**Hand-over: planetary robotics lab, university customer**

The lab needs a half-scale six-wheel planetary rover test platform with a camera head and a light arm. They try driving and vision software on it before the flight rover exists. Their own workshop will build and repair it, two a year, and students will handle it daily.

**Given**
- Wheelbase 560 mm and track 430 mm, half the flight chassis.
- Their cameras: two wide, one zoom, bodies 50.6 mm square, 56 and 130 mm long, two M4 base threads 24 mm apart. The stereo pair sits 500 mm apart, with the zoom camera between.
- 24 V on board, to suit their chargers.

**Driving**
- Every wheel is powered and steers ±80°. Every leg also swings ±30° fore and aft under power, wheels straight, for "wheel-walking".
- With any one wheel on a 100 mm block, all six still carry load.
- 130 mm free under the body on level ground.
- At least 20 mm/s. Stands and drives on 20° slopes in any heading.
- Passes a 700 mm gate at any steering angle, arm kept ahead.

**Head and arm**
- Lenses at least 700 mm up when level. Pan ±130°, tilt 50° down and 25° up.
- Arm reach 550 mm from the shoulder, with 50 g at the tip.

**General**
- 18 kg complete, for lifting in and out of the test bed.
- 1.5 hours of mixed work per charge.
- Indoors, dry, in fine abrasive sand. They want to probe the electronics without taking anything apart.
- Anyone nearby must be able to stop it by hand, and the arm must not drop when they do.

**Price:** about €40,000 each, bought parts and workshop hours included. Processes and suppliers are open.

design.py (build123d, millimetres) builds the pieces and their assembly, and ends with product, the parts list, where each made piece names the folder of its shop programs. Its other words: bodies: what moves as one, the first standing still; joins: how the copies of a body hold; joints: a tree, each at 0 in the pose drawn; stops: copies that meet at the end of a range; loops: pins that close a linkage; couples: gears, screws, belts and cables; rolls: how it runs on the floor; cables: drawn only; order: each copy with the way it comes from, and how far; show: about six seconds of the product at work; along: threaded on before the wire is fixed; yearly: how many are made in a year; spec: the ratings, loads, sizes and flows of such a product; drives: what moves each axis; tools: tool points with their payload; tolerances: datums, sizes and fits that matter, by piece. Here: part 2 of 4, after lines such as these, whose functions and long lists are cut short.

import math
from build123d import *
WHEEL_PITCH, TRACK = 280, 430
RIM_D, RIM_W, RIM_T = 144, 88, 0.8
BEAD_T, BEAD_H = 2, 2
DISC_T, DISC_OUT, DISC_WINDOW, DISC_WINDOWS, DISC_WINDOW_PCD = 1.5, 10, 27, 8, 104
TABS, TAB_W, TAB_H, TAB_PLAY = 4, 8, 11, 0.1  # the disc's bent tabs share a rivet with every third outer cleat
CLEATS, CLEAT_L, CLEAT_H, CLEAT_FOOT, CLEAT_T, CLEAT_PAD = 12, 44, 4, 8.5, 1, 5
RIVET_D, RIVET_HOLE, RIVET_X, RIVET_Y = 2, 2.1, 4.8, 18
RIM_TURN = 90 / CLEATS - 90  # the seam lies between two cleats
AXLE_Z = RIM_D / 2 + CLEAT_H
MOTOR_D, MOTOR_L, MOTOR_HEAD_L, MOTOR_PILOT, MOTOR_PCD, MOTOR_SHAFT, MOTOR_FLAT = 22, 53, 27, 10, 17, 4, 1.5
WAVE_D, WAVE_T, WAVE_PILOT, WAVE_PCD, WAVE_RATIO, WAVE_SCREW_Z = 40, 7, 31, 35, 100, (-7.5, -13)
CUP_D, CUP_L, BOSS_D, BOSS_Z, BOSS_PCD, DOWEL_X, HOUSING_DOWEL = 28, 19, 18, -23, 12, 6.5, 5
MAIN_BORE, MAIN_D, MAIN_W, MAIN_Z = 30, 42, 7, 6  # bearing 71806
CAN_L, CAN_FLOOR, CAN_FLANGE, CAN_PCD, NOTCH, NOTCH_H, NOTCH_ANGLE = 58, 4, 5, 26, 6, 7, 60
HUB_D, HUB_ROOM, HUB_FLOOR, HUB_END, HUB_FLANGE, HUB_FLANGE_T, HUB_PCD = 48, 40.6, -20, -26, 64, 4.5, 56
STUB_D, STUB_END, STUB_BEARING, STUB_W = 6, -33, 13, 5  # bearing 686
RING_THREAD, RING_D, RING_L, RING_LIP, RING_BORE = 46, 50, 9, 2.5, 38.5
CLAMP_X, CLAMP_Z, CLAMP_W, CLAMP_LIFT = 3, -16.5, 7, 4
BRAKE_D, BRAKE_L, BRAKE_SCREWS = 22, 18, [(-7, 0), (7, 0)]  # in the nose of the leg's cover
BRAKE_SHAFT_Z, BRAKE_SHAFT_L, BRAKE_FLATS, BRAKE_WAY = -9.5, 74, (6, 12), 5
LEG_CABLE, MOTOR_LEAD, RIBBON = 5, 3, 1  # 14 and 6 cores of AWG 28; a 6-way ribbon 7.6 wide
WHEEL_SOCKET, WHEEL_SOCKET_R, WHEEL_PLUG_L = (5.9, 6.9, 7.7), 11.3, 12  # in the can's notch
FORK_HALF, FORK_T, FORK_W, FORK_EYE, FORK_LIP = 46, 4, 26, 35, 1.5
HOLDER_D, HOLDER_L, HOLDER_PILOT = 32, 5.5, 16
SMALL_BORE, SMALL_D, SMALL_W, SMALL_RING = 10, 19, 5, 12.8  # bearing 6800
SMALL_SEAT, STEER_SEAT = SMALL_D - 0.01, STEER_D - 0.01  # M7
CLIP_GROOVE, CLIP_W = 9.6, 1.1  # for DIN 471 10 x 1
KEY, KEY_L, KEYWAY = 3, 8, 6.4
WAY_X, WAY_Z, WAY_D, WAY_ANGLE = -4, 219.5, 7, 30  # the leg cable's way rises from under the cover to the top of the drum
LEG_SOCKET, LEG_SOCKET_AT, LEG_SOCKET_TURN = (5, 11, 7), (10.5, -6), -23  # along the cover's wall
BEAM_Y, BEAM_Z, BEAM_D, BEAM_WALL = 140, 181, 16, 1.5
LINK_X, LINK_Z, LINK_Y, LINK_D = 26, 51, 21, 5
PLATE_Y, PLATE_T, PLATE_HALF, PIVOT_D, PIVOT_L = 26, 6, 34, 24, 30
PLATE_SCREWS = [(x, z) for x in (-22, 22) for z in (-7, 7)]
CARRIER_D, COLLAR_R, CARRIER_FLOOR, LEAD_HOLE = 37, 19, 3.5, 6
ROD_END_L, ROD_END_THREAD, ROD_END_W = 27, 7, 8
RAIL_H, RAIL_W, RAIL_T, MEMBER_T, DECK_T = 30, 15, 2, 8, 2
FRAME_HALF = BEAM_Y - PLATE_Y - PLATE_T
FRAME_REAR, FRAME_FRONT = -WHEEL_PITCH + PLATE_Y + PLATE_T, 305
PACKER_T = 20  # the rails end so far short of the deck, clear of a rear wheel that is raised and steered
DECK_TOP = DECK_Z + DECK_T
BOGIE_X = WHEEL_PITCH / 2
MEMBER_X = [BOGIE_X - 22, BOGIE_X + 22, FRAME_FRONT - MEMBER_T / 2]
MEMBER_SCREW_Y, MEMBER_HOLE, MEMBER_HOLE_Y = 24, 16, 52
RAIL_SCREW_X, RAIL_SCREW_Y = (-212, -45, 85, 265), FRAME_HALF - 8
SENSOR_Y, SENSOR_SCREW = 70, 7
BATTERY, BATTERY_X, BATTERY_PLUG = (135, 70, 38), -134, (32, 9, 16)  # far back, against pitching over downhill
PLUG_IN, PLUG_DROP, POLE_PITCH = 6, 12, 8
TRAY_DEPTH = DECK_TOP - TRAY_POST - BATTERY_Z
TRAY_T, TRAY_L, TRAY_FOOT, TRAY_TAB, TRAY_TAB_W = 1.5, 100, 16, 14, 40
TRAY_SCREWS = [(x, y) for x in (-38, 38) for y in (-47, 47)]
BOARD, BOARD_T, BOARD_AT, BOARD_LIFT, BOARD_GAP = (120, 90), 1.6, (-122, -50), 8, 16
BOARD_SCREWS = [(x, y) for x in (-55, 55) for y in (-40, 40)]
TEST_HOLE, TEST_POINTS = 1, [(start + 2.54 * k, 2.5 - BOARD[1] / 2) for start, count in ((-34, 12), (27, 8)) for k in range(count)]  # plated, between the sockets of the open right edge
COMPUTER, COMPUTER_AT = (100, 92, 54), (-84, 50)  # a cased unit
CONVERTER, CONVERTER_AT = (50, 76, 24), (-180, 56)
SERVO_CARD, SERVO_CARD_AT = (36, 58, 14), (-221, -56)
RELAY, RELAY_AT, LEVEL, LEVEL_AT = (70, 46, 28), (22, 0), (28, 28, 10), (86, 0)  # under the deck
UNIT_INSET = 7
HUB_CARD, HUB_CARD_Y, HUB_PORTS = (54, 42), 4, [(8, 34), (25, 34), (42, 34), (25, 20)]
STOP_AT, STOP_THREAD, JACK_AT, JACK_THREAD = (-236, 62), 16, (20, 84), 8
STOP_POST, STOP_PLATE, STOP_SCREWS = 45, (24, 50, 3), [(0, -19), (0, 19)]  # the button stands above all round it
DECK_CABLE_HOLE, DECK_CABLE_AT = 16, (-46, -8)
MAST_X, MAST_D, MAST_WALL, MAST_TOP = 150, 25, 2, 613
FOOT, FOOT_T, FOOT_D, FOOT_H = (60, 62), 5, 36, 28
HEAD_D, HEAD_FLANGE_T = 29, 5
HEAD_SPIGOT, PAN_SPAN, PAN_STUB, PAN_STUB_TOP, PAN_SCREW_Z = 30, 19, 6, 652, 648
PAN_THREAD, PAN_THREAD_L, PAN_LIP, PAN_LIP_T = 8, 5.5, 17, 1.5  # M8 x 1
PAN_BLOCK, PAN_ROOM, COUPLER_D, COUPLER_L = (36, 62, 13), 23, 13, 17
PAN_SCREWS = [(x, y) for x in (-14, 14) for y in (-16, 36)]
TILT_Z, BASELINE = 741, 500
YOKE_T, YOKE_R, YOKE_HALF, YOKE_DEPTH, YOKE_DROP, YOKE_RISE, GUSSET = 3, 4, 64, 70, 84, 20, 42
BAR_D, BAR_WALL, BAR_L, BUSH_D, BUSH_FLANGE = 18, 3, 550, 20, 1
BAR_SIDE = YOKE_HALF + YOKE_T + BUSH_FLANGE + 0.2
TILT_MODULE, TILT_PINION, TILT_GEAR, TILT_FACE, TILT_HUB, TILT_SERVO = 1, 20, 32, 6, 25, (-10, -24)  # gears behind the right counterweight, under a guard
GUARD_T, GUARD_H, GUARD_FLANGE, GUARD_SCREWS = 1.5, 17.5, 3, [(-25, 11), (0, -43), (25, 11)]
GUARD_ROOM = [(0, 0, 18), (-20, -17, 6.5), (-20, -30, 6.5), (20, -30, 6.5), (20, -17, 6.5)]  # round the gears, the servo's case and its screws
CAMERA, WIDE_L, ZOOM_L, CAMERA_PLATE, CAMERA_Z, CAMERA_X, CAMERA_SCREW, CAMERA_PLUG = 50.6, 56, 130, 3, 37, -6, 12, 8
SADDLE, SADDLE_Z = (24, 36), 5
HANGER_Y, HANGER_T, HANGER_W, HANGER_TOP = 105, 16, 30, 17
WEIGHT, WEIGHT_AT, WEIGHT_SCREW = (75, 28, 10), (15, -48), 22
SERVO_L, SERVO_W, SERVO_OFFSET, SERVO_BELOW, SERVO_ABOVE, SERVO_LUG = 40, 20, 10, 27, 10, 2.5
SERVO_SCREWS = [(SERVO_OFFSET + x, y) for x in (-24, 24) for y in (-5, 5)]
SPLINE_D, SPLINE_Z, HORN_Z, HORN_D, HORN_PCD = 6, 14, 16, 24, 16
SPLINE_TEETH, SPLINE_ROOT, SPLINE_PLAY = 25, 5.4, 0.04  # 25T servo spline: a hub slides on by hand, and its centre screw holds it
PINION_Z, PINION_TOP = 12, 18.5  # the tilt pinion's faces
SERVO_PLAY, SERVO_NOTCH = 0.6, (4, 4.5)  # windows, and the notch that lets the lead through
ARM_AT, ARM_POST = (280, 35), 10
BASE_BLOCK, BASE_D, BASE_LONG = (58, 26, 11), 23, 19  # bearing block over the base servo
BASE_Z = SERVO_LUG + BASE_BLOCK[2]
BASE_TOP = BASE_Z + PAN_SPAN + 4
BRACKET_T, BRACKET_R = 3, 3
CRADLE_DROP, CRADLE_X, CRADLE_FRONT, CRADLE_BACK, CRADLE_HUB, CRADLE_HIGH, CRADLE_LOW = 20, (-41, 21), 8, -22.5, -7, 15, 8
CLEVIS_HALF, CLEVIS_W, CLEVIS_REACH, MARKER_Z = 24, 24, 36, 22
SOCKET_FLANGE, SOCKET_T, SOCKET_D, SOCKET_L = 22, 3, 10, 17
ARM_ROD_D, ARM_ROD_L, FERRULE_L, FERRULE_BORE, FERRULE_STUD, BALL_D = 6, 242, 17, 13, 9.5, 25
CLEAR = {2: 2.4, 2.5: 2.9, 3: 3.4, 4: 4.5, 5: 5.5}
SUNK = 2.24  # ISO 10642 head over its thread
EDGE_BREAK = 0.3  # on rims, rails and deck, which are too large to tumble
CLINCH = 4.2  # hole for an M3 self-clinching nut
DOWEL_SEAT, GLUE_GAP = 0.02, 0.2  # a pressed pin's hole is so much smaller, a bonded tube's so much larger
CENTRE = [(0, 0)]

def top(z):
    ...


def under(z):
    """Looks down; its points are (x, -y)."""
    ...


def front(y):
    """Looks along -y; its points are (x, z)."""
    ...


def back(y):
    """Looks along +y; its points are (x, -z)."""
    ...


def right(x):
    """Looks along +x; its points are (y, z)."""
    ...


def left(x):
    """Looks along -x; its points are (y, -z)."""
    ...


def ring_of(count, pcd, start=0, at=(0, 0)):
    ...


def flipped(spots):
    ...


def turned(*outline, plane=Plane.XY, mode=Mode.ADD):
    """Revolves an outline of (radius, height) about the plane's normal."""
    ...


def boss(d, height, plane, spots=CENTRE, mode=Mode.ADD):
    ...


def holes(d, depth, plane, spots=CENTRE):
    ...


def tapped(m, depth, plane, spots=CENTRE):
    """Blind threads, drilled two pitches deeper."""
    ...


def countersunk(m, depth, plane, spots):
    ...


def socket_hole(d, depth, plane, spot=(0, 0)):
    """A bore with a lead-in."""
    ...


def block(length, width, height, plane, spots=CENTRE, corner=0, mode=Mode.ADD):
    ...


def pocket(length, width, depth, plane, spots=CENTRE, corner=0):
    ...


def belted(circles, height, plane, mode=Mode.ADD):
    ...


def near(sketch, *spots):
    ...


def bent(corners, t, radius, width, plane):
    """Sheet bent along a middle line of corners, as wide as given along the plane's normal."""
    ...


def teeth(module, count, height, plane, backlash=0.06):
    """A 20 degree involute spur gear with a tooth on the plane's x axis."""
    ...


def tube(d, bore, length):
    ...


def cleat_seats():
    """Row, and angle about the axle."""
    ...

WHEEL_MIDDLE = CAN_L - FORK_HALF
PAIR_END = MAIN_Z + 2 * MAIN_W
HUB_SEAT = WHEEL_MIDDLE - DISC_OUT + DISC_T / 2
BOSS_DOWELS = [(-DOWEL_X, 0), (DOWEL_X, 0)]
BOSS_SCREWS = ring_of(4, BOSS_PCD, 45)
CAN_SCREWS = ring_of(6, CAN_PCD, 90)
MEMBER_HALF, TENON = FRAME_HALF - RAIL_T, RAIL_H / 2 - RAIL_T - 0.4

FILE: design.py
def member_blank(low):
    """A cross member, flat, with a tenon for the rail at each end."""
    shoulder = FRAME_HALF - RAIL_W - 0.5
    with BuildPart() as member:
        block(2 * MEMBER_HALF, 2 * TENON, MEMBER_T, top(0))
        block(2 * shoulder, RAIL_H / 2 + low, MEMBER_T, top(0), [(0, (RAIL_H / 2 - low) / 2)])
        holes(MEMBER_HOLE, MEMBER_T, top(MEMBER_T), [(x, 0) for x in (-MEMBER_HOLE_Y - 24, -MEMBER_HOLE_Y, MEMBER_HOLE_Y, MEMBER_HOLE_Y + 24)])
        for end in (right(MEMBER_HALF), left(-MEMBER_HALF)):
            tapped(4, 10, end, [(y, end.z_dir.X * MEMBER_T / 2) for y in (-7, 7)])
    return member.part


def make_cross_member():
    with BuildPart() as member:
        add(member_blank(TENON))
        holes(MEMBER_HOLE, MEMBER_T, top(MEMBER_T))
        tapped(4, 10.5, back(RAIL_H / 2), [(x, -MEMBER_T / 2) for x in (-MEMBER_SCREW_Y, MEMBER_SCREW_Y)])
    return member.part


def make_rear_member():
    with BuildPart() as member:
        add(member_blank(21))
        holes(PIVOT_D + 0.5, MEMBER_T, top(MEMBER_T))
        holes(4, MEMBER_T, top(MEMBER_T), PLATE_SCREWS)
    return member.part


def make_rear_packer():  # between the rear member and its pivot plate
    with BuildPart() as packer:
        block(2 * PLATE_HALF, RAIL_H, PACKER_T, top(0), corner=3)
        socket_hole(PIVOT_D + 0.1, PACKER_T, top(PACKER_T))
        holes(CLEAR[4], PACKER_T, top(PACKER_T), PLATE_SCREWS)
    return packer.part


def unit_screws(size, at=(0, 0)):
    """Two screws on a diagonal, under a bought unit."""
    return [(at[0] + s * (size[0] / 2 - UNIT_INSET), at[1] + s * (size[1] / 2 - UNIT_INSET)) for s in (-1, 1)]


RAIL_SCREWS = [(x, y) for x in RAIL_SCREW_X for y in (-RAIL_SCREW_Y, RAIL_SCREW_Y)]
MEMBER_SCREWS = [(x, y) for x in MEMBER_X for y in (-MEMBER_SCREW_Y, MEMBER_SCREW_Y)]
STACK_SCREWS = [(BOARD_AT[0] + x, BOARD_AT[1] + y) for x, y in BOARD_SCREWS]
BATTERY_SCREWS = [(BATTERY_X + x, y) for x, y in TRAY_SCREWS]
ARM_SCREWS = [(ARM_AT[0] - x, ARM_AT[1] + y) for x, y in SERVO_SCREWS]
UNITS = {"Computer": (COMPUTER, COMPUTER_AT), "Converter": (CONVERTER, CONVERTER_AT), "Servo controller": (SERVO_CARD, SERVO_CARD_AT)}
HUNG_UNITS = {"Stop relay": (RELAY, RELAY_AT), "Chassis tilt sensor": (LEVEL, LEVEL_AT)}
HUNG_SCREWS = [(x, 2 * at[1] - y) for size, at in HUNG_UNITS.values() for x, y in unit_screws(size, at)]
STOP_POSTS = [(STOP_AT[0] + x, STOP_AT[1] + y) for x, y in STOP_SCREWS]
SENSOR_SCREWS = [(BOGIE_X + s, side * (BEAM_Y - SENSOR_Y)) for side in (-1, 1) for s in (-SENSOR_SCREW, SENSOR_SCREW)] + [(SENSOR_Y - WHEEL_PITCH, s) for s in (-SENSOR_SCREW, SENSOR_SCREW)]


def make_deck():
    with BuildPart() as deck:
        block(FRAME_FRONT - FRAME_REAR, 2 * FRAME_HALF, DECK_T, top(0), [((FRAME_REAR + FRAME_FRONT) / 2, 0)], corner=2)
        chamfer(deck.faces().filter_by(Plane.XY).edges(), EDGE_BREAK)
        units = [spot for size, at in UNITS.values() for spot in unit_screws(size, at)]
        holes(CLEAR[3], DECK_T, top(DECK_T), RAIL_SCREWS + STACK_SCREWS + ARM_SCREWS + SENSOR_SCREWS + HUNG_SCREWS + STOP_POSTS + units)
        holes(CLINCH, DECK_T, top(DECK_T), BATTERY_SCREWS)
        pocket(SERVO_L + SERVO_PLAY, SERVO_W + SERVO_PLAY, DECK_T, top(DECK_T), [(ARM_AT[0] - SERVO_OFFSET, ARM_AT[1])])
        pocket(6 * SERVO_NOTCH[0], SERVO_NOTCH[1], DECK_T, top(DECK_T), [(ARM_AT[0] - SERVO_OFFSET - SERVO_L / 2, ARM_AT[1])], corner=2)
        holes(CLEAR[4], DECK_T, top(DECK_T), MEMBER_SCREWS)
        holes(LEAD_HOLE, DECK_T, top(DECK_T), [STOP_AT])
        holes(JACK_THREAD + 0.2, DECK_T, top(DECK_T), [JACK_AT])
        holes(DECK_CABLE_HOLE, DECK_T, top(DECK_T), [DECK_CABLE_AT])
    return deck.part


def make_battery_tray():
    wall, end, foot = BATTERY[1] / 2 + 0.4 + TRAY_T / 2, BATTERY[0] / 2 + 0.4 + TRAY_T / 2, TRAY_DEPTH + TRAY_T / 2
    with BuildPart() as tray:
        bent([(-wall - TRAY_FOOT, foot), (-wall, foot), (-wall, TRAY_T / 2), (wall, TRAY_T / 2), (wall, foot), (wall + TRAY_FOOT, foot)], TRAY_T, TRAY_T, TRAY_L, right(-TRAY_L / 2))
        bent([(-end, TRAY_TAB), (-end, TRAY_T / 2), (end, TRAY_T / 2), (end, TRAY_TAB)], TRAY_T, TRAY_T, TRAY_TAB_W, front(TRAY_TAB_W / 2))
        holes(CLEAR[3], TRAY_T, top(TRAY_DEPTH + TRAY_T), TRAY_SCREWS)
    return tray.part


def make_stop_plate():
    with BuildPart() as plate:
        block(*STOP_PLATE, top(0), corner=5)
        holes(STOP_THREAD + 0.2, STOP_PLATE[2], under(0))
        holes(CLEAR[3], STOP_PLATE[2], under(0), STOP_SCREWS)
    return plate.part


def make_driver_board():
    with BuildPart() as board:
        block(*BOARD, BOARD_T, top(0))
        holes(3.2, BOARD_T, top(BOARD_T), BOARD_SCREWS)
        holes(TEST_HOLE, BOARD_T, top(BOARD_T), TEST_POINTS)
    return board.part


# ---------------------------------------------------------------- mast and head
MAST_Z = DECK_TOP + FOOT_T
PAN_Z, PAN_SEAT_Z = MAST_TOP + HEAD_FLANGE_T + 1, TILT_Z - YOKE_DROP
PAN_TOP = PAN_SEAT_Z + PAN_BLOCK[2]
COUPLER_SCREW = PAN_TOP + SERVO_LUG - PAN_SCREW_Z
HORN_SCREWS = ring_of(2, HORN_PCD)
CAMERA_Y = (-BASELINE / 2, 0, BASELINE / 2)
WEIGHT_SCREWS = [(-WEIGHT_SCREW, 0), (WEIGHT_SCREW, 0)]


def make_mast_foot():
    mast = [(MAST_X - BOGIE_X, 0)]
    with BuildPart() as foot:
        block(*FOOT, FOOT_T, top(0), corner=5)
        boss(FOOT_D, FOOT_H, top(0), mast)
        socket_hole(MAST_D + GLUE_GAP, FOOT_H - FOOT_T, top(FOOT_H), mast[0])
        holes(CLEAR[4], FOOT_T, top(FOOT_T), [(x - BOGIE_X, y) for x, y in MEMBER_SCREWS[:4]])
    return foot.part


def make_mast():
    return tube(MAST_D, MAST_D - 2 * MAST_WALL, MAST_TOP - MAST_Z)


def make_mast_head():
    # spigot, neck and thread for the pan bearings, and stub for the servo's coupler
    spigot, r, stub, start = MAST_D / 2 - MAST_WALL - 0.15, SMALL_BORE / 2 - 0.005, PAN_STUB / 2 - 0.01, MAST_TOP - HEAD_SPIGOT
    flange, seat, neck, thread = MAST_TOP + HEAD_FLANGE_T, PAN_Z + PAN_SPAN - 0.3, PAN_Z + PAN_SPAN + PAN_THREAD_L, PAN_THREAD / 2
    with BuildPart() as head:
        turned((0, start), (spigot - 0.6, start), (spigot, start + 0.6), (spigot, MAST_TOP), (HEAD_D / 2, MAST_TOP), (HEAD_D / 2, flange), (SMALL_RING / 2, flange), (SMALL_RING / 2, PAN_Z), (r, PAN_Z),
               (r, seat - 0.4), (r - 0.4, seat), (thread - 0.7, seat), (thread - 0.7, seat + 1.5), (thread, seat + 1.5), (thread, neck - 0.6), (thread - 0.6, neck),
               (stub, neck), (stub, PAN_STUB_TOP - 0.4), (stub - 0.4, PAN_STUB_TOP), (0, PAN_STUB_TOP))
        pocket(2 * PAN_STUB, 6, 1, left(-PAN_STUB / 2 - 0.5), [(0, -PAN_SCREW_Z)])  # flat for the set screw
    return head.part


def make_pan_housing():
    # its two bearings carry the head, and the servo on its top only turns it
    middle = [(0, SERVO_OFFSET)]
    with BuildPart() as housing:
        boss(HEAD_D, PAN_SEAT_Z - PAN_Z, top(PAN_Z))
        block(*PAN_BLOCK, top(PAN_SEAT_Z), middle, corner=4)
        pocket(SERVO_W + 1, SERVO_L + 1, PAN_BLOCK[2] - 3, top(PAN_TOP), middle, corner=2.5)
        holes(PAN_ROOM, PAN_TOP - PAN_Z - PAN_SPAN - PAN_LIP_T, top(PAN_TOP))  # a 13 mm socket reaches the nut
        holes(PAN_LIP, PAN_TOP - PAN_Z, top(PAN_TOP))
        socket_hole(SMALL_SEAT, PAN_SPAN, under(PAN_Z))
        holes(CLEAR[3], PAN_BLOCK[2], top(PAN_TOP), PAN_SCREWS)
        tapped(3, 7, top(PAN_TOP), [(y, x) for x, y in SERVO_SCREWS])
        holes(5, HEAD_D / 2, left(-HEAD_D / 2), [(0, -PAN_SCREW_Z)])  # for the coupler's set screw and its key
    return housing.part


def make_pan_spacer():
    return tube(SMALL_SEAT - 0.06, 16, PAN_SPAN - 2 * SMALL_W)


def make_yoke():
    cheek, base = YOKE_HALF + YOKE_T / 2, -YOKE_DROP - YOKE_T / 2
    outside, servo = front(-YOKE_HALF - YOKE_T), lambda spots: [(TILT_SERVO[0] + x, TILT_SERVO[1] + z) for x, z in spots]
    with BuildPart() as yoke:
        bent([(-cheek, YOKE_RISE), (-cheek, base), (cheek, base), (cheek, YOKE_RISE)], YOKE_T, YOKE_R, YOKE_DEPTH, right(-YOKE_DEPTH / 2))
        fillet(yoke.edges().filter_by(Axis.Y).group_by(Axis.Z)[-1], 3)
        holes(BUSH_D, 2 * (YOKE_HALF + YOKE_T), outside)
        pocket(SERVO_L + SERVO_PLAY, SERVO_W + SERVO_PLAY, YOKE_T, outside, servo([(SERVO_OFFSET, 0)]))
        holes(3, YOKE_T, outside, servo(SERVO_SCREWS))
        holes(3, YOKE_T, outside, GUARD_SCREWS)
        holes(HEAD_D + 0.4, YOKE_T, top(-YOKE_DROP))
        holes(3, YOKE_T, top(-YOKE_DROP), PAN_SCREWS)
    return yoke.part


def make_yoke_gusset():
    with BuildPart() as gusset:
        with BuildSketch():
            Polygon((YOKE_R + 1, 0), (GUSSET, 0), (GUSSET, 2), (2, GUSSET), (0, GUSSET), (0, YOKE_R + 1), align=None)
        extrude(amount=YOKE_T)
    return gusset.part


def make_camera_bar():
    """Drawn tube, h9 outside."""
    with BuildPart() as bar:
        add(tube(BAR_D, BAR_D - 2 * BAR_WALL, BAR_L))
        holes(CLEAR[4], BAR_D, front(-BAR_D / 2), [(0, BAR_L / 2 + y + s) for y in CAMERA_Y for s in (-CAMERA_SCREW, CAMERA_SCREW)])
        holes(3, BAR_D, front(-BAR_D / 2), [(0, BAR_L / 2 - BAR_SIDE - TILT_FACE / 2)])  # for the gear's pin
    return bar.part


def make_camera_saddle():
    seat = CAMERA_Z - CAMERA / 2
    with BuildPart() as saddle:
        block(*SADDLE, seat - SADDLE_Z, top(SADDLE_Z))
        holes(BAR_D, SADDLE[1], front(-SADDLE[1] / 2))
        holes(CLEAR[4], seat, top(seat), [(0, -CAMERA_SCREW), (0, CAMERA_SCREW)])
    return saddle.part


def make_bar_collar():
    with BuildPart() as collar:
        add(tube(TILT_HUB, BAR_D + 0.03, TILT_FACE))
        holes(3, TILT_HUB / 2, right(TILT_HUB / 2), [(0, TILT_FACE / 2)])
    return collar.part


def make_tilt_gear():
    with BuildPart() as gear:
        boss(TILT_HUB, TILT_FACE, top(0))
        teeth(TILT_MODULE, TILT_GEAR, TILT_FACE, top(TILT_FACE))
        holes(BAR_D + 0.03, 2 * TILT_FACE, top(2 * TILT_FACE))
        holes(3 - DOWEL_SEAT, TILT_HUB, right(TILT_HUB / 2), [(0, TILT_FACE / 2)])
    return gear.part


def make_tilt_guard():
    with BuildPart() as guard:
        belted([(x, y, r + GUARD_T) for x, y, r in GUARD_ROOM], GUARD_H, top(0))
        belted([(x, y, 4) for x, y in GUARD_SCREWS], GUARD_FLANGE, top(0))
        belted(GUARD_ROOM, GUARD_H - 2, top(0), Mode.SUBTRACT)
        holes(BAR_D + 0.5, GUARD_H, top(GUARD_H))
        holes(CLEAR[3], GUARD_FLANGE, top(GUARD_FLANGE), GUARD_SCREWS)
    return guard.part


def make_weight_hanger():
    (x, z), half, low = WEIGHT_AT, HANGER_W / 2, WEIGHT[1] / 2 - 3
    nose = x + WEIGHT_SCREW + 8
    with BuildPart() as hanger:
        with BuildSketch() as plan:
            Polygon((-half, HANGER_TOP), (-half, z - low), (nose, z - low), (nose, z + low), (half, z + low), (half, HANGER_TOP), align=None)
            fillet(near(plan, (half, z + low)), 8)
            chamfer(near(plan, (-half, HANGER_TOP), (half, HANGER_TOP)), 4)
        extrude(amount=HANGER_T)
        for end in (top(HANGER_T), under(0)):
            socket_hole(BAR_D + 0.03, HANGER_T, end)
        holes(4, HANGER_T, top(HANGER_T), [(x + u, z) for u, _ in WEIGHT_SCREWS])
        holes(4, HANGER_TOP, back(HANGER_TOP), [(0, -HANGER_T / 2)])
    return hanger.part


def make_counterweight():
    with BuildPart() as weight:
        block(*WEIGHT, top(0), corner=2)
        countersunk(4, WEIGHT[2], top(WEIGHT[2]), WEIGHT_SCREWS)
    return weight.part


# ---------------------------------------------------------------- arm
def make_arm_base():
    """Stands on the base servo's lugs; its two bearings carry the arm, and the servo only turns it."""
    middle = [(SERVO_OFFSET, 0)]
    with BuildPart() as base:
        block(*BASE_BLOCK, top(SERVO_LUG), middle, corner=3)
        belted([(0, 0, BASE_D / 2), (BASE_LONG, 0, BASE_D / 2)], PAN_SPAN, top(BASE_Z))
        pocket(SERVO_L + 1, SERVO_W + 1, SERVO_ABOVE - SERVO_LUG + 0.5, under(SERVO_LUG), middle, corner=2.5)
        holes(PAN_LIP, BASE_BLOCK[2], top(BASE_Z))
        socket_hole(SMALL_SEAT, PAN_SPAN, top(BASE_Z + PAN_SPAN))
        holes(CLEAR[3], BASE_BLOCK[2], top(BASE_Z), SERVO_SCREWS)
    return base.part


def make_servo_cradle():
    near_wall, far_wall, base = CRADLE_FRONT - BRACKET_T / 2, CRADLE_BACK + BRACKET_T / 2, -CRADLE_DROP - BRACKET_T / 2
    with BuildPart() as cradle:
        bent([(far_wall, CRADLE_LOW), (far_wall, base), (near_wall, base), (near_wall, CRADLE_HIGH)], BRACKET_T, BRACKET_R, CRADLE_X[1] - CRADLE_X[0], right(CRADLE_X[0]))
        fillet(cradle.edges().filter_by(Axis.Y).filter_by(lambda edge: edge.center().Z > 0), 3)
        pocket(SERVO_L + SERVO_PLAY, SERVO_W + SERVO_PLAY, BRACKET_T, back(CRADLE_FRONT), [(-SERVO_OFFSET, 0)])
        pocket(2 * SERVO_NOTCH[0] + SERVO_PLAY, SERVO_NOTCH[1], BRACKET_T, back(CRADLE_FRONT), [(-SERVO_OFFSET - SERVO_L / 2, 0)], corner=1.5)
        holes(3, BRACKET_T, back(CRADLE_FRONT), [(-x, z) for x, z in SERVO_SCREWS])
        holes(3, BRACKET_T, front(CRADLE_BACK))
        holes(CLEAR[3], BRACKET_T, top(-CRADLE_DROP), [(x, CRADLE_HUB) for x, _ in HORN_SCREWS])
        holes(6.2, BRACKET_T, top(-CRADLE_DROP), [(0, CRADLE_HUB)])
    return cradle.part


def make_arm_clevis():
    leg, web, outside = CLEVIS_HALF + BRACKET_T / 2, CLEVIS_REACH + BRACKET_T / 2, CLEVIS_HALF + BRACKET_T
    with BuildPart() as clevis:
        bent([(-leg, 0), (-leg, web), (leg, web), (leg, 0)], BRACKET_T, BRACKET_R, CLEVIS_W, right(-CLEVIS_W / 2))
        boss(CLEVIS_W, -BRACKET_T, front(-outside))
        boss(CLEVIS_W, -BRACKET_T, back(outside))
        holes(6.2, 2 * outside, front(-outside))
        holes(3, 2 * outside, front(-outside), [(0, MARKER_Z)])
        holes(CLEAR[3], BRACKET_T, back(outside), HORN_SCREWS)
        holes(CLEAR[3], BRACKET_T, under(CLEVIS_REACH), ring_of(2, HORN_PCD, 90))
    return clevis.part


def make_rod_socket():
    with BuildPart() as socket:
        turned((0, 0), (SOCKET_FLANGE / 2, 0), (SOCKET_FLANGE / 2, SOCKET_T), (SOCKET_D / 2, SOCKET_T), (SOCKET_D / 2, SOCKET_L - 0.6), (SOCKET_D / 2 - 0.6, SOCKET_L), (0, SOCKET_L))
        holes(ARM_ROD_D + 0.1, SOCKET_L - SOCKET_T, top(SOCKET_L))
        holes(3, SOCKET_T, top(SOCKET_T), HORN_SCREWS)
    return socket.part


IDLER_L, IDLER_FLANGE = CLEVIS_HALF + BRACKET_T + CRADLE_BACK + 0.2, 2.3


def make_idler_bush():
    with BuildPart() as bush:
        turned((1.6, 0), (2.7, 0), (3, 0.3), (3, IDLER_L), (4.5, IDLER_L), (4.5, IDLER_L + IDLER_FLANGE), (1.6, IDLER_L + IDLER_FLANGE))
    return bush.part


def make_tip_ferrule():
    end = FERRULE_L + FERRULE_STUD
    with BuildPart() as ferrule:
        turned((0, 0), (4, 0), (4.5, 0.5), (4.5, FERRULE_L), (1.5, FERRULE_L), (1.5, FERRULE_L + 1.5), (2, FERRULE_L + 1.5), (2, end - 0.5), (1.5, end), (0, end))
        holes(ARM_ROD_D + 0.1, FERRULE_BORE, under(0))
    return ferrule.part


# ---------------------------------------------------------------- bought parts
def screw(standard, m, length):
    """Origin under the head; countersunk and set screws have it on top."""
    r, tip, cap = m / 2, 0.12 * m, {2: 1.9, 2.5: 2.25, 3: 2.75, 4: 3.5, 6: 5}.get(m)
    head = {"ISO4762": [(r, 0), (cap, 0), (cap, m), (0, m)],
            "ISO7380": [(r, 0), (0.95 * m, 0), (0.95 * m, 0.08 * m), (0.8 * m, 0.3 * m), (0.4 * m, 0.55 * m), (0, 0.55 * m)],
            "ISO10642": [(r, r - SUNK * r), (SUNK * r, 0), (0, 0)], "ISO4026": [(r, 0), (0, 0)]}[standard]
    key = {2: 1.5, 2.5: 2, 3: 2.5, 4: 3, 6: 5}[m] if standard == "ISO4762" else r if standard == "ISO4026" else {2: 1.3, 2.5: 1.5, 3: 2, 4: 2.5, 5: 3}[m]
    with BuildPart() as piece:
        turned((0, -length), (r - tip, -length), (r, tip - length), *head)
        hexagon(key, -0.45 * m, top(head[-1][1]), Mode.SUBTRACT)
    return piece.part


def hexagon(across, height, plane, mode=Mode.ADD):
    with BuildSketch(plane) as flats:
        RegularPolygon(across / 2, 6, major_radius=False)
    extrude(flats.sketch, height, dir=plane.z_dir, mode=mode)


def rivet(grip):
    """As set, with a head on z = 0 and one under the grip."""
    r, head, high = RIVET_D / 2, 0.875 * RIVET_D, 0.6 * RIVET_D
    with BuildPart() as piece:
        turned((0, -grip - high), (0.5 * head, -grip - 0.85 * high), (head, -grip), (r, -grip), (r, 0), (head, 0), (0.5 * head, 0.85 * high), (0, high))
    return piece.part


def pin(d, length):
    with BuildPart() as piece:
        turned((0, 0), (0.4 * d, 0), (d / 2, 0.1 * d), (d / 2, length - 0.1 * d), (0.4 * d, length), (0, length))
    return piece.part


def nut(m, across, height):
    with BuildPart() as piece:
        hexagon(across, height, top(0))
        holes(m, height, top(height))
    return piece.part


def spacer(length, stud):
    with BuildPart() as piece:
        hexagon(5.5, length, top(0))
        holes(3, min(8, length), top(length))
        boss(3, -stud, top(0)) if stud else holes(3, min(8, length), under(0))
    return piece.part


def gearmotor(length, head, tail, m, screws):
    """Its face at z = 0 and its shaft along +z; behind the gearhead, motor and encoder take 26."""
    with BuildPart() as piece:
        boss(MOTOR_D, -head, top(0))
        boss(tail, -length, top(0))
        boss(MOTOR_PILOT - 0.02, 1, top(0))
        holes(MOTOR_SHAFT + 0.05, 7, top(1))
        holes(m, 4.5, top(0), screws)
    return piece.part


def motor_shaft(length):
    with BuildPart() as piece:
        boss(MOTOR_SHAFT, length + 6, top(-6))
        pocket(2, MOTOR_SHAFT, length - 3, top(length), [(MOTOR_FLAT + 1, 0)])
    return piece.part


def circular_spline():
    with BuildPart() as piece:
        boss(WAVE_D, -WAVE_T, top(0))
        boss(WAVE_PILOT, 0.9, top(0))
        holes(CUP_D + 0.1, WAVE_T + 1, top(1))
        holes(CLEAR[2.5], WAVE_T, top(0), ring_of(4, WAVE_PCD, 45))
    return piece.part


def flexspline():
    r = CUP_D / 2
    with BuildPart() as piece:
        turned((0, BOSS_Z), (BOSS_D / 2, BOSS_Z), (BOSS_D / 2, -CUP_L), (r, -CUP_L), (r, -0.5), (r - 0.4, -0.5), (r - 0.4, 0.5 - CUP_L), (BOSS_D / 2, 0.5 - CUP_L), (BOSS_D / 2, BOSS_Z + 7), (0, BOSS_Z + 7))
        holes(3, 7, under(BOSS_Z), BOSS_SCREWS + BOSS_DOWELS)
        holes(6, 7, under(BOSS_Z))
    return piece.part


def wave_generator():
    with BuildPart() as piece:
        boss(CUP_D - 0.9, -4.5, top(-1))
        boss(10, -14.5, top(-1))
        holes(MOTOR_SHAFT + 0.01, 14.5, top(-1))
        holes(3, 5, right(5), [(0, z) for z in WAVE_SCREW_Z])
    return piece.part


def shaft_key():
    with BuildPart() as piece:
        with BuildSketch():
            SlotOverall(KEY_L, KEY, rotation=90)
        extrude(amount=KEY)
    return piece.part


def brake():
    with BuildPart() as piece:
        add(pin(BRAKE_D, BRAKE_L))
        holes(10.2, 12, under(0))
        holes(2, 5, top(BRAKE_L), BRAKE_SCREWS)
    return piece.part


def brake_hub():
    """Slides on the shaft's flat."""
    with BuildPart() as piece:
        boss(10, 10, top(0))
        with BuildSketch():
            Circle(MOTOR_SHAFT / 2 + 0.03)
            with Locations((MOTOR_FLAT + 1.03, 0)):
                Rectangle(2, MOTOR_SHAFT, mode=Mode.SUBTRACT)
        extrude(amount=10, mode=Mode.SUBTRACT)
    return piece.part


def socket(length, width, height, nose):
    """The fixed half of a keyed connector; the plug's nose goes 3 into its top."""
    with BuildPart() as piece:
        block(length, width, height, top(0))
        pocket(*nose, 3, top(height), corner=1)
    return piece.part


def wheel_plug():
    with BuildPart() as piece:
        block(4.04, 4.04, -3, top(0), corner=1)
        turned((0, 0), (3, 0), (3, 8), (2, WHEEL_PLUG_L), (0, WHEEL_PLUG_L))
    return piece.part


def leg_plug():
    length, width, _ = LEG_SOCKET
    with BuildPart() as piece:
        block(length - 1.46, width - 1.46, -3, top(0), corner=1)
        block(length - 0.5, width - 0.5, 3.5, top(0))
    return piece.part


def circlip():  # without its lugs
    with BuildPart() as piece:
        add(tube(SMALL_RING, CLIP_GROOVE, 1))
        pocket(8, 2, 1, top(1), [(5, 0)])
    return piece.part


def cable_clamp():
    """A P-clip: its screw on the origin, the cable along y and toward -x."""
    loop, reach = [(WAY_X - CLAMP_X, CLAMP_LIFT)], CLAMP_X - WAY_X
    with BuildPart() as piece:
        block(reach + 3.5, CLAMP_W, 1, top(0), [((3.5 - reach) / 2, 0)])
        boss(LEG_CABLE + 2.4, CLAMP_W, front(CLAMP_W / 2), loop)
        holes(LEG_CABLE, CLAMP_W, front(-CLAMP_W / 2), loop)
        holes(CLEAR[3], 1, top(1))
    return piece.part


def clinch_nut():
    with BuildPart() as piece:
        turned((1.5, -0.9), (CLINCH / 2, -0.9), (CLINCH / 2, 0), (3.15, 0), (3.15, 1.5), (1.5, 1.5))
    return piece.part


def cable_clip():
    """Self-adhesive; the leads run along x."""
    with BuildPart() as piece:
        block(12, 12, 0.8, top(0), corner=1.5)
        block(7.8, 10.4, 4, right(-2), [(0, 5.2)])
        pocket(5.4, 8.4, 4, right(2), [(0, 5)])
    return piece.part


def battery():
    with BuildPart() as piece:
        block(*BATTERY, top(0), corner=7)
        pocket(*BATTERY_PLUG[:2], PLUG_IN, left(-BATTERY[0] / 2), [(0, PLUG_DROP - BATTERY[2])], corner=1)
        block(8, 12, 2.5, left(-BATTERY[0] / 2), [(23, PLUG_DROP - BATTERY[2])], corner=1)  # on/off rocker
    return piece.part


def battery_plug():
    length, width, height = BATTERY_PLUG
    with BuildPart() as piece:
        block(length + 0.04, width + 0.04, height, top(0), corner=1)
        holes(2.6, height, top(height), [(k * POLE_PITCH, 0) for k in (-1.5, -0.5, 0.5, 1.5)])
    return piece.part


def charge_socket():
    with BuildPart() as piece:
        turned((0, -13), (3.25, -13), (3.25, -8), (JACK_THREAD / 2, -8), (JACK_THREAD / 2, 0), (5, 0), (5, 2), (2.85, 2), (2.85, -7), (1, -7), (1, 1), (0, 1))
    return piece.part


def plug(d, depth, flange, bore):
    """Its flange lies on z = 0."""
    with BuildPart() as piece:
        turned((bore / 2, -depth), (d / 2 - 0.4, -depth), (d / 2, 0.4 - depth), (d / 2, 0), (flange / 2, 0), (flange / 2, 0.8), (flange / 2 - 0.7, 1.5), (bore / 2, 1.5))
    return piece.part


def cable_tie():
    """Round the mast and the leads, which lie toward -x."""
    with BuildPart() as piece:
        belted([(0, 0, MAST_D / 2 + 1), (-5, 0, MAST_D / 2 + 1)], 3.5, top(0))
        block(5, 4, 3.5, top(0), [(3, -MAST_D / 2 - 1.5)])
        belted([(0, 0, MAST_D / 2), (-5, 0, MAST_D / 2)], 3.5, top(0), Mode.SUBTRACT)
    return piece.part


def tip_tie():
    """Round the ferrule, with its tail left on."""
    with BuildPart() as piece:
        boss(11, 2.5, top(0))
        block(4, 4, 2.5, top(0), [(-6.5, 0)])
        block(16, 1, 2.5, top(0), [(-16, 0)])
        holes(9, 2.5, top(2.5))
    return piece.part


def rod_end():
    """Ball at the origin, pin along z, shank along +x."""
    with BuildPart() as piece:
        boss(18, 6, top(-3))
        boss(9, ROD_END_L - 11, right(11))
        boss(5.8, 6, right(6))
        Sphere(5.55, mode=Mode.SUBTRACT)
        holes(LINK_D, ROD_END_THREAD + 3, right(ROD_END_L))
    return piece.part


def rod_end_ball():
    with BuildPart() as piece:
        Sphere(5.5)
        Box(12, 12, ROD_END_W, mode=Mode.INTERSECT)
        holes(LINK_D, ROD_END_W, top(ROD_END_W / 2))
    return piece.part


def flanged_bush():
    with BuildPart() as piece:
        boss(BUSH_D + 0.04, -6, top(0))
        boss(26, BUSH_FLANGE, top(0))
        holes(BAR_D + 0.08, 7, top(BUSH_FLANGE))
    return piece.part


def servo():
    middle = [(SERVO_OFFSET, 0)]
    with BuildPart() as piece:
        block(SERVO_L, SERVO_W, SERVO_BELOW + SERVO_ABOVE, top(-SERVO_BELOW), middle, corner=1.5)
        block(SERVO_L + 14, SERVO_W - 1, SERVO_LUG, top(0), middle, corner=1.5)
        boss(13, 1, top(SERVO_ABOVE))
        holes(SPLINE_D + 0.05, 9, top(SERVO_ABOVE + 1))
        holes(CLEAR[3], SERVO_LUG, top(SERVO_LUG), SERVO_SCREWS)
    return piece.part


def spline(play=0, mode=Mode.SUBTRACT):
    """In the servo's frame, from the case to the output's end."""
    tips, roots = ring_of(SPLINE_TEETH, SPLINE_D - play), ring_of(SPLINE_TEETH, SPLINE_ROOT - play, 180 / SPLINE_TEETH)
    with BuildSketch(top(SPLINE_Z)) as section:
        Polygon(*(corner for tooth in zip(tips, roots) for corner in tooth), align=None)
    extrude(section.sketch, SERVO_ABOVE + 1 - SPLINE_Z, dir=(0, 0, 1), mode=mode)


def servo_output():
    with BuildPart() as piece:
        boss(SPLINE_D, SERVO_ABOVE - 1, top(2))
        spline(SPLINE_PLAY, Mode.ADD)
        holes(3, 6, top(SPLINE_Z))
    return piece.part


def servo_horn():
    with BuildPart() as piece:
        boss(HORN_D, -3, top(HORN_Z))
        boss(9, -4.5, top(HORN_Z))
        spline()
        holes(3.2, 3, top(HORN_Z))
        holes(3, 3, top(HORN_Z), ring_of(4, HORN_PCD))
    return piece.part


def hub_shaft():
    """In the servo's frame: splined below, with the horn's holes in its flange."""
    start, r, seat = SERVO_ABOVE + 1.5, SMALL_BORE / 2, BASE_Z + PAN_SPAN
    with BuildPart() as piece:
        turned((1.6, start), (r - 0.4, start), (r, start + 0.4), (r, seat), (SMALL_RING / 2, seat), (SMALL_RING / 2, seat + 1), (HORN_D / 2, seat + 1), (HORN_D / 2, BASE_TOP),
               (3.1, BASE_TOP), (3.1, HORN_Z), (1.6, HORN_Z))
        spline()
        holes(3, 3, top(BASE_TOP), ring_of(4, HORN_PCD))
    return piece.part


def servo_coupler():
    """In the servo's frame; the set screw lies toward +y."""
    start = SERVO_ABOVE + 1.5
    with BuildPart() as piece:
        boss(COUPLER_D, COUPLER_L, top(start))
        spline()
        holes(3.2, COUPLER_L, under(start))
        holes(PAN_STUB, start + COUPLER_L - HORN_Z, top(start + COUPLER_L))
        holes(4, COUPLER_D / 2, back(COUPLER_D / 2), [(0, -COUPLER_SCREW)])
    return piece.part


def servo_gear():
    """In the servo's frame."""
    with BuildPart() as piece:
        teeth(TILT_MODULE, TILT_PINION, PINION_TOP - PINION_Z, top(PINION_Z))
        spline()
        holes(CLEAR[3], PINION_TOP - PINION_Z, top(PINION_TOP))
    return piece.part


def camera_case(length):
    """Looks along +x; its two base threads lie on x = 0."""
    with BuildPart() as piece:
        block(CAMERA, CAMERA, length - 2 * CAMERA_PLATE, right(CAMERA_X - length / 2 + CAMERA_PLATE), corner=2)
        holes(4, 6, under(-CAMERA / 2), [(0, -CAMERA_SCREW), (0, CAMERA_SCREW)])
        holes(3.2, 4, left(CAMERA_X - length / 2 + CAMERA_PLATE))  # FireWire socket
    return piece.part


def camera_plate(opening):
    with BuildPart() as piece:
        block(CAMERA, CAMERA, CAMERA_PLATE, top(0), corner=2)
        holes(4, 1, top(CAMERA_PLATE), [(x, y) for x in (-21, 21) for y in (-21, 21)])
        if opening:
            boss(opening + 9, 2, top(CAMERA_PLATE))
            holes(opening, CAMERA_PLATE + 1.5, top(CAMERA_PLATE + 2))
        else:
            block(14, 8, CAMERA_PLUG, top(CAMERA_PLATE), corner=2)  # FireWire plug
            holes(3.2, CAMERA_PLATE + CAMERA_PLUG, under(0))
    return piece.part

def lens():
    """C-mount: 1 inch x 32, 4 long."""
    with BuildPart() as piece:
        turned((0, -4), (12.7, -4), (12.7, 0), (15, 0), (15, 8), (16, 8), (16, 14), (15, 14), (15, 21), (16, 21), (16, 29), (15, 29), (15, 35), (13, 35), (10, 31), (0, 32))
    return piece.part


def marker(d, stud):
    """A tracker ball that stands on z = 0, on a stud or with a thread."""
    with BuildPart() as piece:
        with Locations((0, 0, d / 2 + 3 if stud else d / 2 - 0.5)):
            Sphere(d / 2)
        if stud:
            boss(5, 5, top(0))
            boss(3, -BRACKET_T, top(0))
        else:
            pocket(d, d, 1, top(0))
            holes(4, FERRULE_STUD + 1.5, under(0))
    return piece.part


def plain_disc(d, height):
    with BuildPart() as piece:
        boss(d, height, top(0))
    return piece.part


def plain_box(length, width, height):
    with BuildPart() as piece:
        block(length, width, height, top(0), corner=min(length, width) / 10)
    return piece.part


def finned_unit(size, fins):
    length, width, height = size
    with BuildPart() as piece:
        block(*size, top(0), corner=2)
        pocket(length - 12, 4, height / 5, top(height), [(0, (k - (fins - 1) / 2) * 8) for k in range(fins)])
        pocket(width / 3, height / 3, 3, right(length / 2), [(y, height / 2) for y in (-width / 4, width / 4)])
        holes(3, 6, under(0), flipped(unit_screws(size)))
    return piece.part


def cased_unit(size):
    with BuildPart() as piece:
        block(*size, top(0), corner=2)
        holes(3, 7, under(0), flipped(unit_screws(size)))
    return piece.part


def bogie_sensor():
    """Hangs under z = 0."""
    with BuildPart() as piece:
        block(22, 8, -RAIL_H / 2 - 8, top(0), corner=1)
        holes(3, 7, top(0), [(-SENSOR_SCREW, 0), (SENSOR_SCREW, 0)])
    return piece.part


def hub_card():  # without its chips
    """An upright card on a foot that spans two posts of the stack."""
    span = BOARD_SCREWS[1][1]
    with BuildPart() as piece:
        block(10, 2 * span + 10, 1.6, top(0), corner=2)
        block(8, 8, 10, top(0), [(0, HUB_CARD_Y + 4)])
        block(*HUB_CARD, BOARD_T, back(HUB_CARD_Y), [(HUB_CARD[0] / 2 - 3, -HUB_CARD[1] / 2 - 1)], corner=6)
        block(13, 7, 10, back(HUB_CARD_Y + BOARD_T), flipped(HUB_PORTS))
        holes(CLEAR[3], 1.6, top(1.6), [(0, -span), (0, span)])
    return piece.part


def stop_switch(button):
    with BuildPart() as piece:
        if button:
            turned((0, -8), (4, -8), (4, 8), (11, 8), (11, 13), (8, 16), (0, 17))
        else:
            turned((0, -34), (7, -34), (7, -14), (STOP_THREAD / 2, -14), (STOP_THREAD / 2, 0), (10, 0), (10, 4), (4, 4), (4, -8), (0, -8))
    return piece.part


# ---------------------------------------------------------------- where each copy lies, what it moves with, and when it goes in
# Set screws, bearing rings, the pan nut, the servos' centre screws and all screws of wheels, forks, drives, carrier pins and rod ends go in with thread locker
places, bodies, joins, joints, drives, couples, loops, stops, order = {}, {"frame": []}, [], [], [], [], [], [], []
UP, DOWN, AHEAD, INBOARD, OUTBOARD = (0, 0, 1), (0, 0, -1), (1, 0, 0), (0, 1, 0), (0, -1, 0)
WORLD = Location()


def point(frame, *xyz):
    return [round(v, 3) for v in (frame * Pos(*xyz)).position]


def way(frame, direction=UP):
    return [round(v, 5) for v in (frame * Pos(*direction)).position - frame.position]


def on(frame, plane, spots=CENTRE):
    return [frame * plane.location * Pos(*spot) for spot in spots]


def copy(piece, place, body):
    places.setdefault(piece, []).append(place)
    bodies.setdefault(body, []).append(f"{piece}-{len(places[piece])}")
    return bodies[body][-1]


def hinge(name, base, moves, frame, axis=UP, at=(0, 0, 0), **more):
    joints.append({"name": name, "type": "hinge", "on": base, "moves": moves, "at": point(frame, *at), "axis": way(frame, axis), **more})


class Bench:
    """The steps of one sub-assembly; directions are those of its frame."""

    def __init__(self, name, frame=WORLD):
        self.name, self.frame, self.steps = name, frame, []

    def step(self, names, direction=None, travel=40, frame=None):
        self.steps.append({"put": names, **({"from": way(frame or self.frame, direction), "travel": travel} if direction else {})})
        return names

    def put(self, piece, place, body, direction=None, travel=40, frame=None):
        return self.step([copy(piece, place, body)], direction, travel, frame)[0]

    def lead(self, piece, place, body, frame, *moves):
        """A piece that comes in round a corner; the moves run from its place outward."""
        self.steps.append({"put": [copy(piece, place, body)], "path": [way(frame, move) for move in moves]})
        return self.steps[-1]["put"][0]

    def screws(self, size, spots, body):
        length = float(size.rpartition("x")[2])
        return self.step([copy(size, spot, body) for spot in spots], UP, length + 2, spots[0])

    def bearing(self, size, place, inner, outer, direction, travel=30):
        return self.step([copy(f"Bearing {size} inner", place, inner), copy(f"Bearing {size} outer", place, outer)], direction, travel)

    def take(self, other, direction=None, travel=40, frame=None):
        order.append({"group": other.name, "steps": other.steps})
        self.step(["@" + other.name], direction, travel, frame)


def drive_unit(name, frame, fixed, moving, hub, dowel, clock=0, braked=False):
    """Gearmotor, strain-wave reducer and a preloaded pair of bearings. The reducer is meshed in the open; the hub or drum goes over it last.
    clock: the turn of the can, which aims its notch."""
    rotor, aimed = name + " rotor", frame * Rot(0, 0, clock)
    unit, shell = Bench(name + " drive", frame), Bench(name + " shell", frame)
    can = unit.put("Motor can", aimed, fixed)
    motor = unit.step([copy("Drive gearmotor", aimed * under(CAN_FLOOR).location, fixed), copy("Drive gearmotor shaft", frame * under(CAN_FLOOR).location, rotor)], UP, 75)
    unit.screws("Countersunk screw M2x6", on(aimed, under(1), ring_of(2, MOTOR_PCD)), fixed)
    wave = unit.put("Wave generator", frame, rotor, DOWN)
    if braked:
        unit.put("Brake shaft", frame * Pos(0, 0, BRAKE_SHAFT_Z), rotor, DOWN, 20)
    unit.screws("Set screw M3x3", on(frame, right(MOTOR_FLAT + 3), [(0, z) for z in WAVE_SCREW_Z[:1 + braked]]), rotor)
    unit.put("Circular spline", aimed, fixed, DOWN, 100)
    unit.screws("Cap screw M2.5x12", on(aimed, under(-WAVE_T), ring_of(4, WAVE_PCD, 45)), fixed)
    cup = unit.put("Flexspline", frame, moving, DOWN, 100)
    rings = [unit.bearing(71806, frame * Pos(0, 0, MAIN_Z + k * MAIN_W), fixed, moving, UP, 60) for k in (0, 1)]
    outside = shell.put(hub, frame, moving)
    dowels = shell.step([copy(dowel, place, moving) for place in on(frame, top(HUB_END - HOUSING_DOWEL * braked), BOSS_DOWELS)], DOWN, 20)  # their lands lie across the line between them
    unit.take(shell, DOWN, 110)
    unit.put("Bearing ring", frame * Pos(0, 0, PAIR_END + RING_LIP - RING_L), moving, UP, 50)
    joins.extend([inner, can, "press"] for inner, _ in rings)  # a j5 seat, drawn at its nominal size
    joins.extend([piece, outside, "press"] for piece in dowels)
    hinge(rotor, fixed, rotor, frame)
    return unit, can, motor, [wave, cup]


def wheel_socket_at(steered):
    """In the notch of the wheel's can, looking outward."""
    return steered * Pos(0, 0, AXLE_Z) * back(0).location * Rot(0, 0, -NOTCH_ANGLE) * right(WHEEL_SOCKET_R).location * Pos(0, FORK_HALF - NOTCH_H + WHEEL_SOCKET[1] / 2)


def wheel_module(leg, frame):
    """The wheel with its drive between the two fork legs; frame is the steered one."""
    fork, wheel = leg + " fork", leg + " wheel"
    axle = frame * Pos(0, 0, AXLE_Z) * back(0).location
    drive = axle * Pos(0, 0, -WHEEL_MIDDLE)
    drum = Bench(leg + " drum", axle)
    rim = drum.put("Wheel rim", axle * Rot(0, 0, RIM_TURN), wheel)
    drum.put("Wheel disc", axle * Pos(0, 0, -DISC_OUT - DISC_T / 2), wheel, DOWN, 60)
    beads = [drum.put("Rim bead", axle * Pos(0, 0, RIM_W / 2 - BEAD_T), wheel, UP), drum.put("Rim bead", axle * Pos(0, 0, -RIM_W / 2), wheel, DOWN)]
    joins.extend([bead, rim, "weld"] for bead in beads)  # TIG tacks, flush with the rim's edge on a flat plate
    tread = []
    for row, angle in cleat_seats():
        seat = axle * Rot(0, 0, angle) * right(RIM_D / 2).location * Pos(-RIVET_X, (row - 0.5) * CLEAT_L)
        tread.append(drum.put("Cleat", seat, wheel, UP, 10, seat))
        kinds = "Rivet", "Rivet" if row or angle % (360 / TABS) else "Disc rivet"
        drum.step([copy(kind, seat * Pos(RIVET_X, y, CLEAT_T), wheel) for kind, y in zip(kinds, (-RIVET_Y, RIVET_Y))], UP, 10, seat)
    unit, can, motor, mesh = drive_unit(wheel, drive, fork, wheel, "Wheel hub", "Dowel 3x8")
    unit.screws("Button screw M3x8", on(drive, under(HUB_END), BOSS_SCREWS), wheel)
    unit.take(drum, DOWN, 100)
    unit.screws("Button screw M3x6", on(drive, under(HUB_SEAT - DISC_T), ring_of(6, HUB_PCD)), wheel)
    unit.put("Can sleeve", drive, fork, UP, 50)
    inlet = unit.put("Wheel socket", wheel_socket_at(frame), fork, UP, 10)
    upright = axle * Rot(0, 0, 180)
    unit.put("Inner fork leg", upright * Pos(0, 0, FORK_HALF), fork, UP)
    unit.screws("Countersunk screw M2x10", on(axle, top(FORK_HALF + FORK_T), CAN_SCREWS), fork)
    outer = Bench(leg + " outer leg", axle)
    outer.put("Outer fork leg", upright * Pos(0, 0, -FORK_HALF) * Rot(0, 180, 0), fork)
    holder = outer.put("Stub holder", axle * Pos(0, 0, -FORK_HALF), fork, UP)
    outer.screws("Countersunk screw M2x8", on(axle, under(-FORK_HALF - FORK_T), CAN_SCREWS), fork)
    rings = outer.bearing(686, axle * Pos(0, 0, HOLDER_L - STUB_W - FORK_HALF), wheel, fork, UP)
    unit.take(outer, DOWN)
    joins.extend([[rings[1], holder, "press"], [inlet, can, "glue"]])
    hinge(leg + " drive", fork, wheel, axle)
    couples.append({"follows": wheel + " rotor", "drive": leg + " drive", "ratio": -WAVE_RATIO, "between": mesh, "unit": True})
    drives.append({"joint": leg + " drive", "by": motor, "rated": 6, "peak": 10, "speed": 20, "brake": False})
    tyres.append([leg + " drive", rim, *tread])
    return unit, inlet
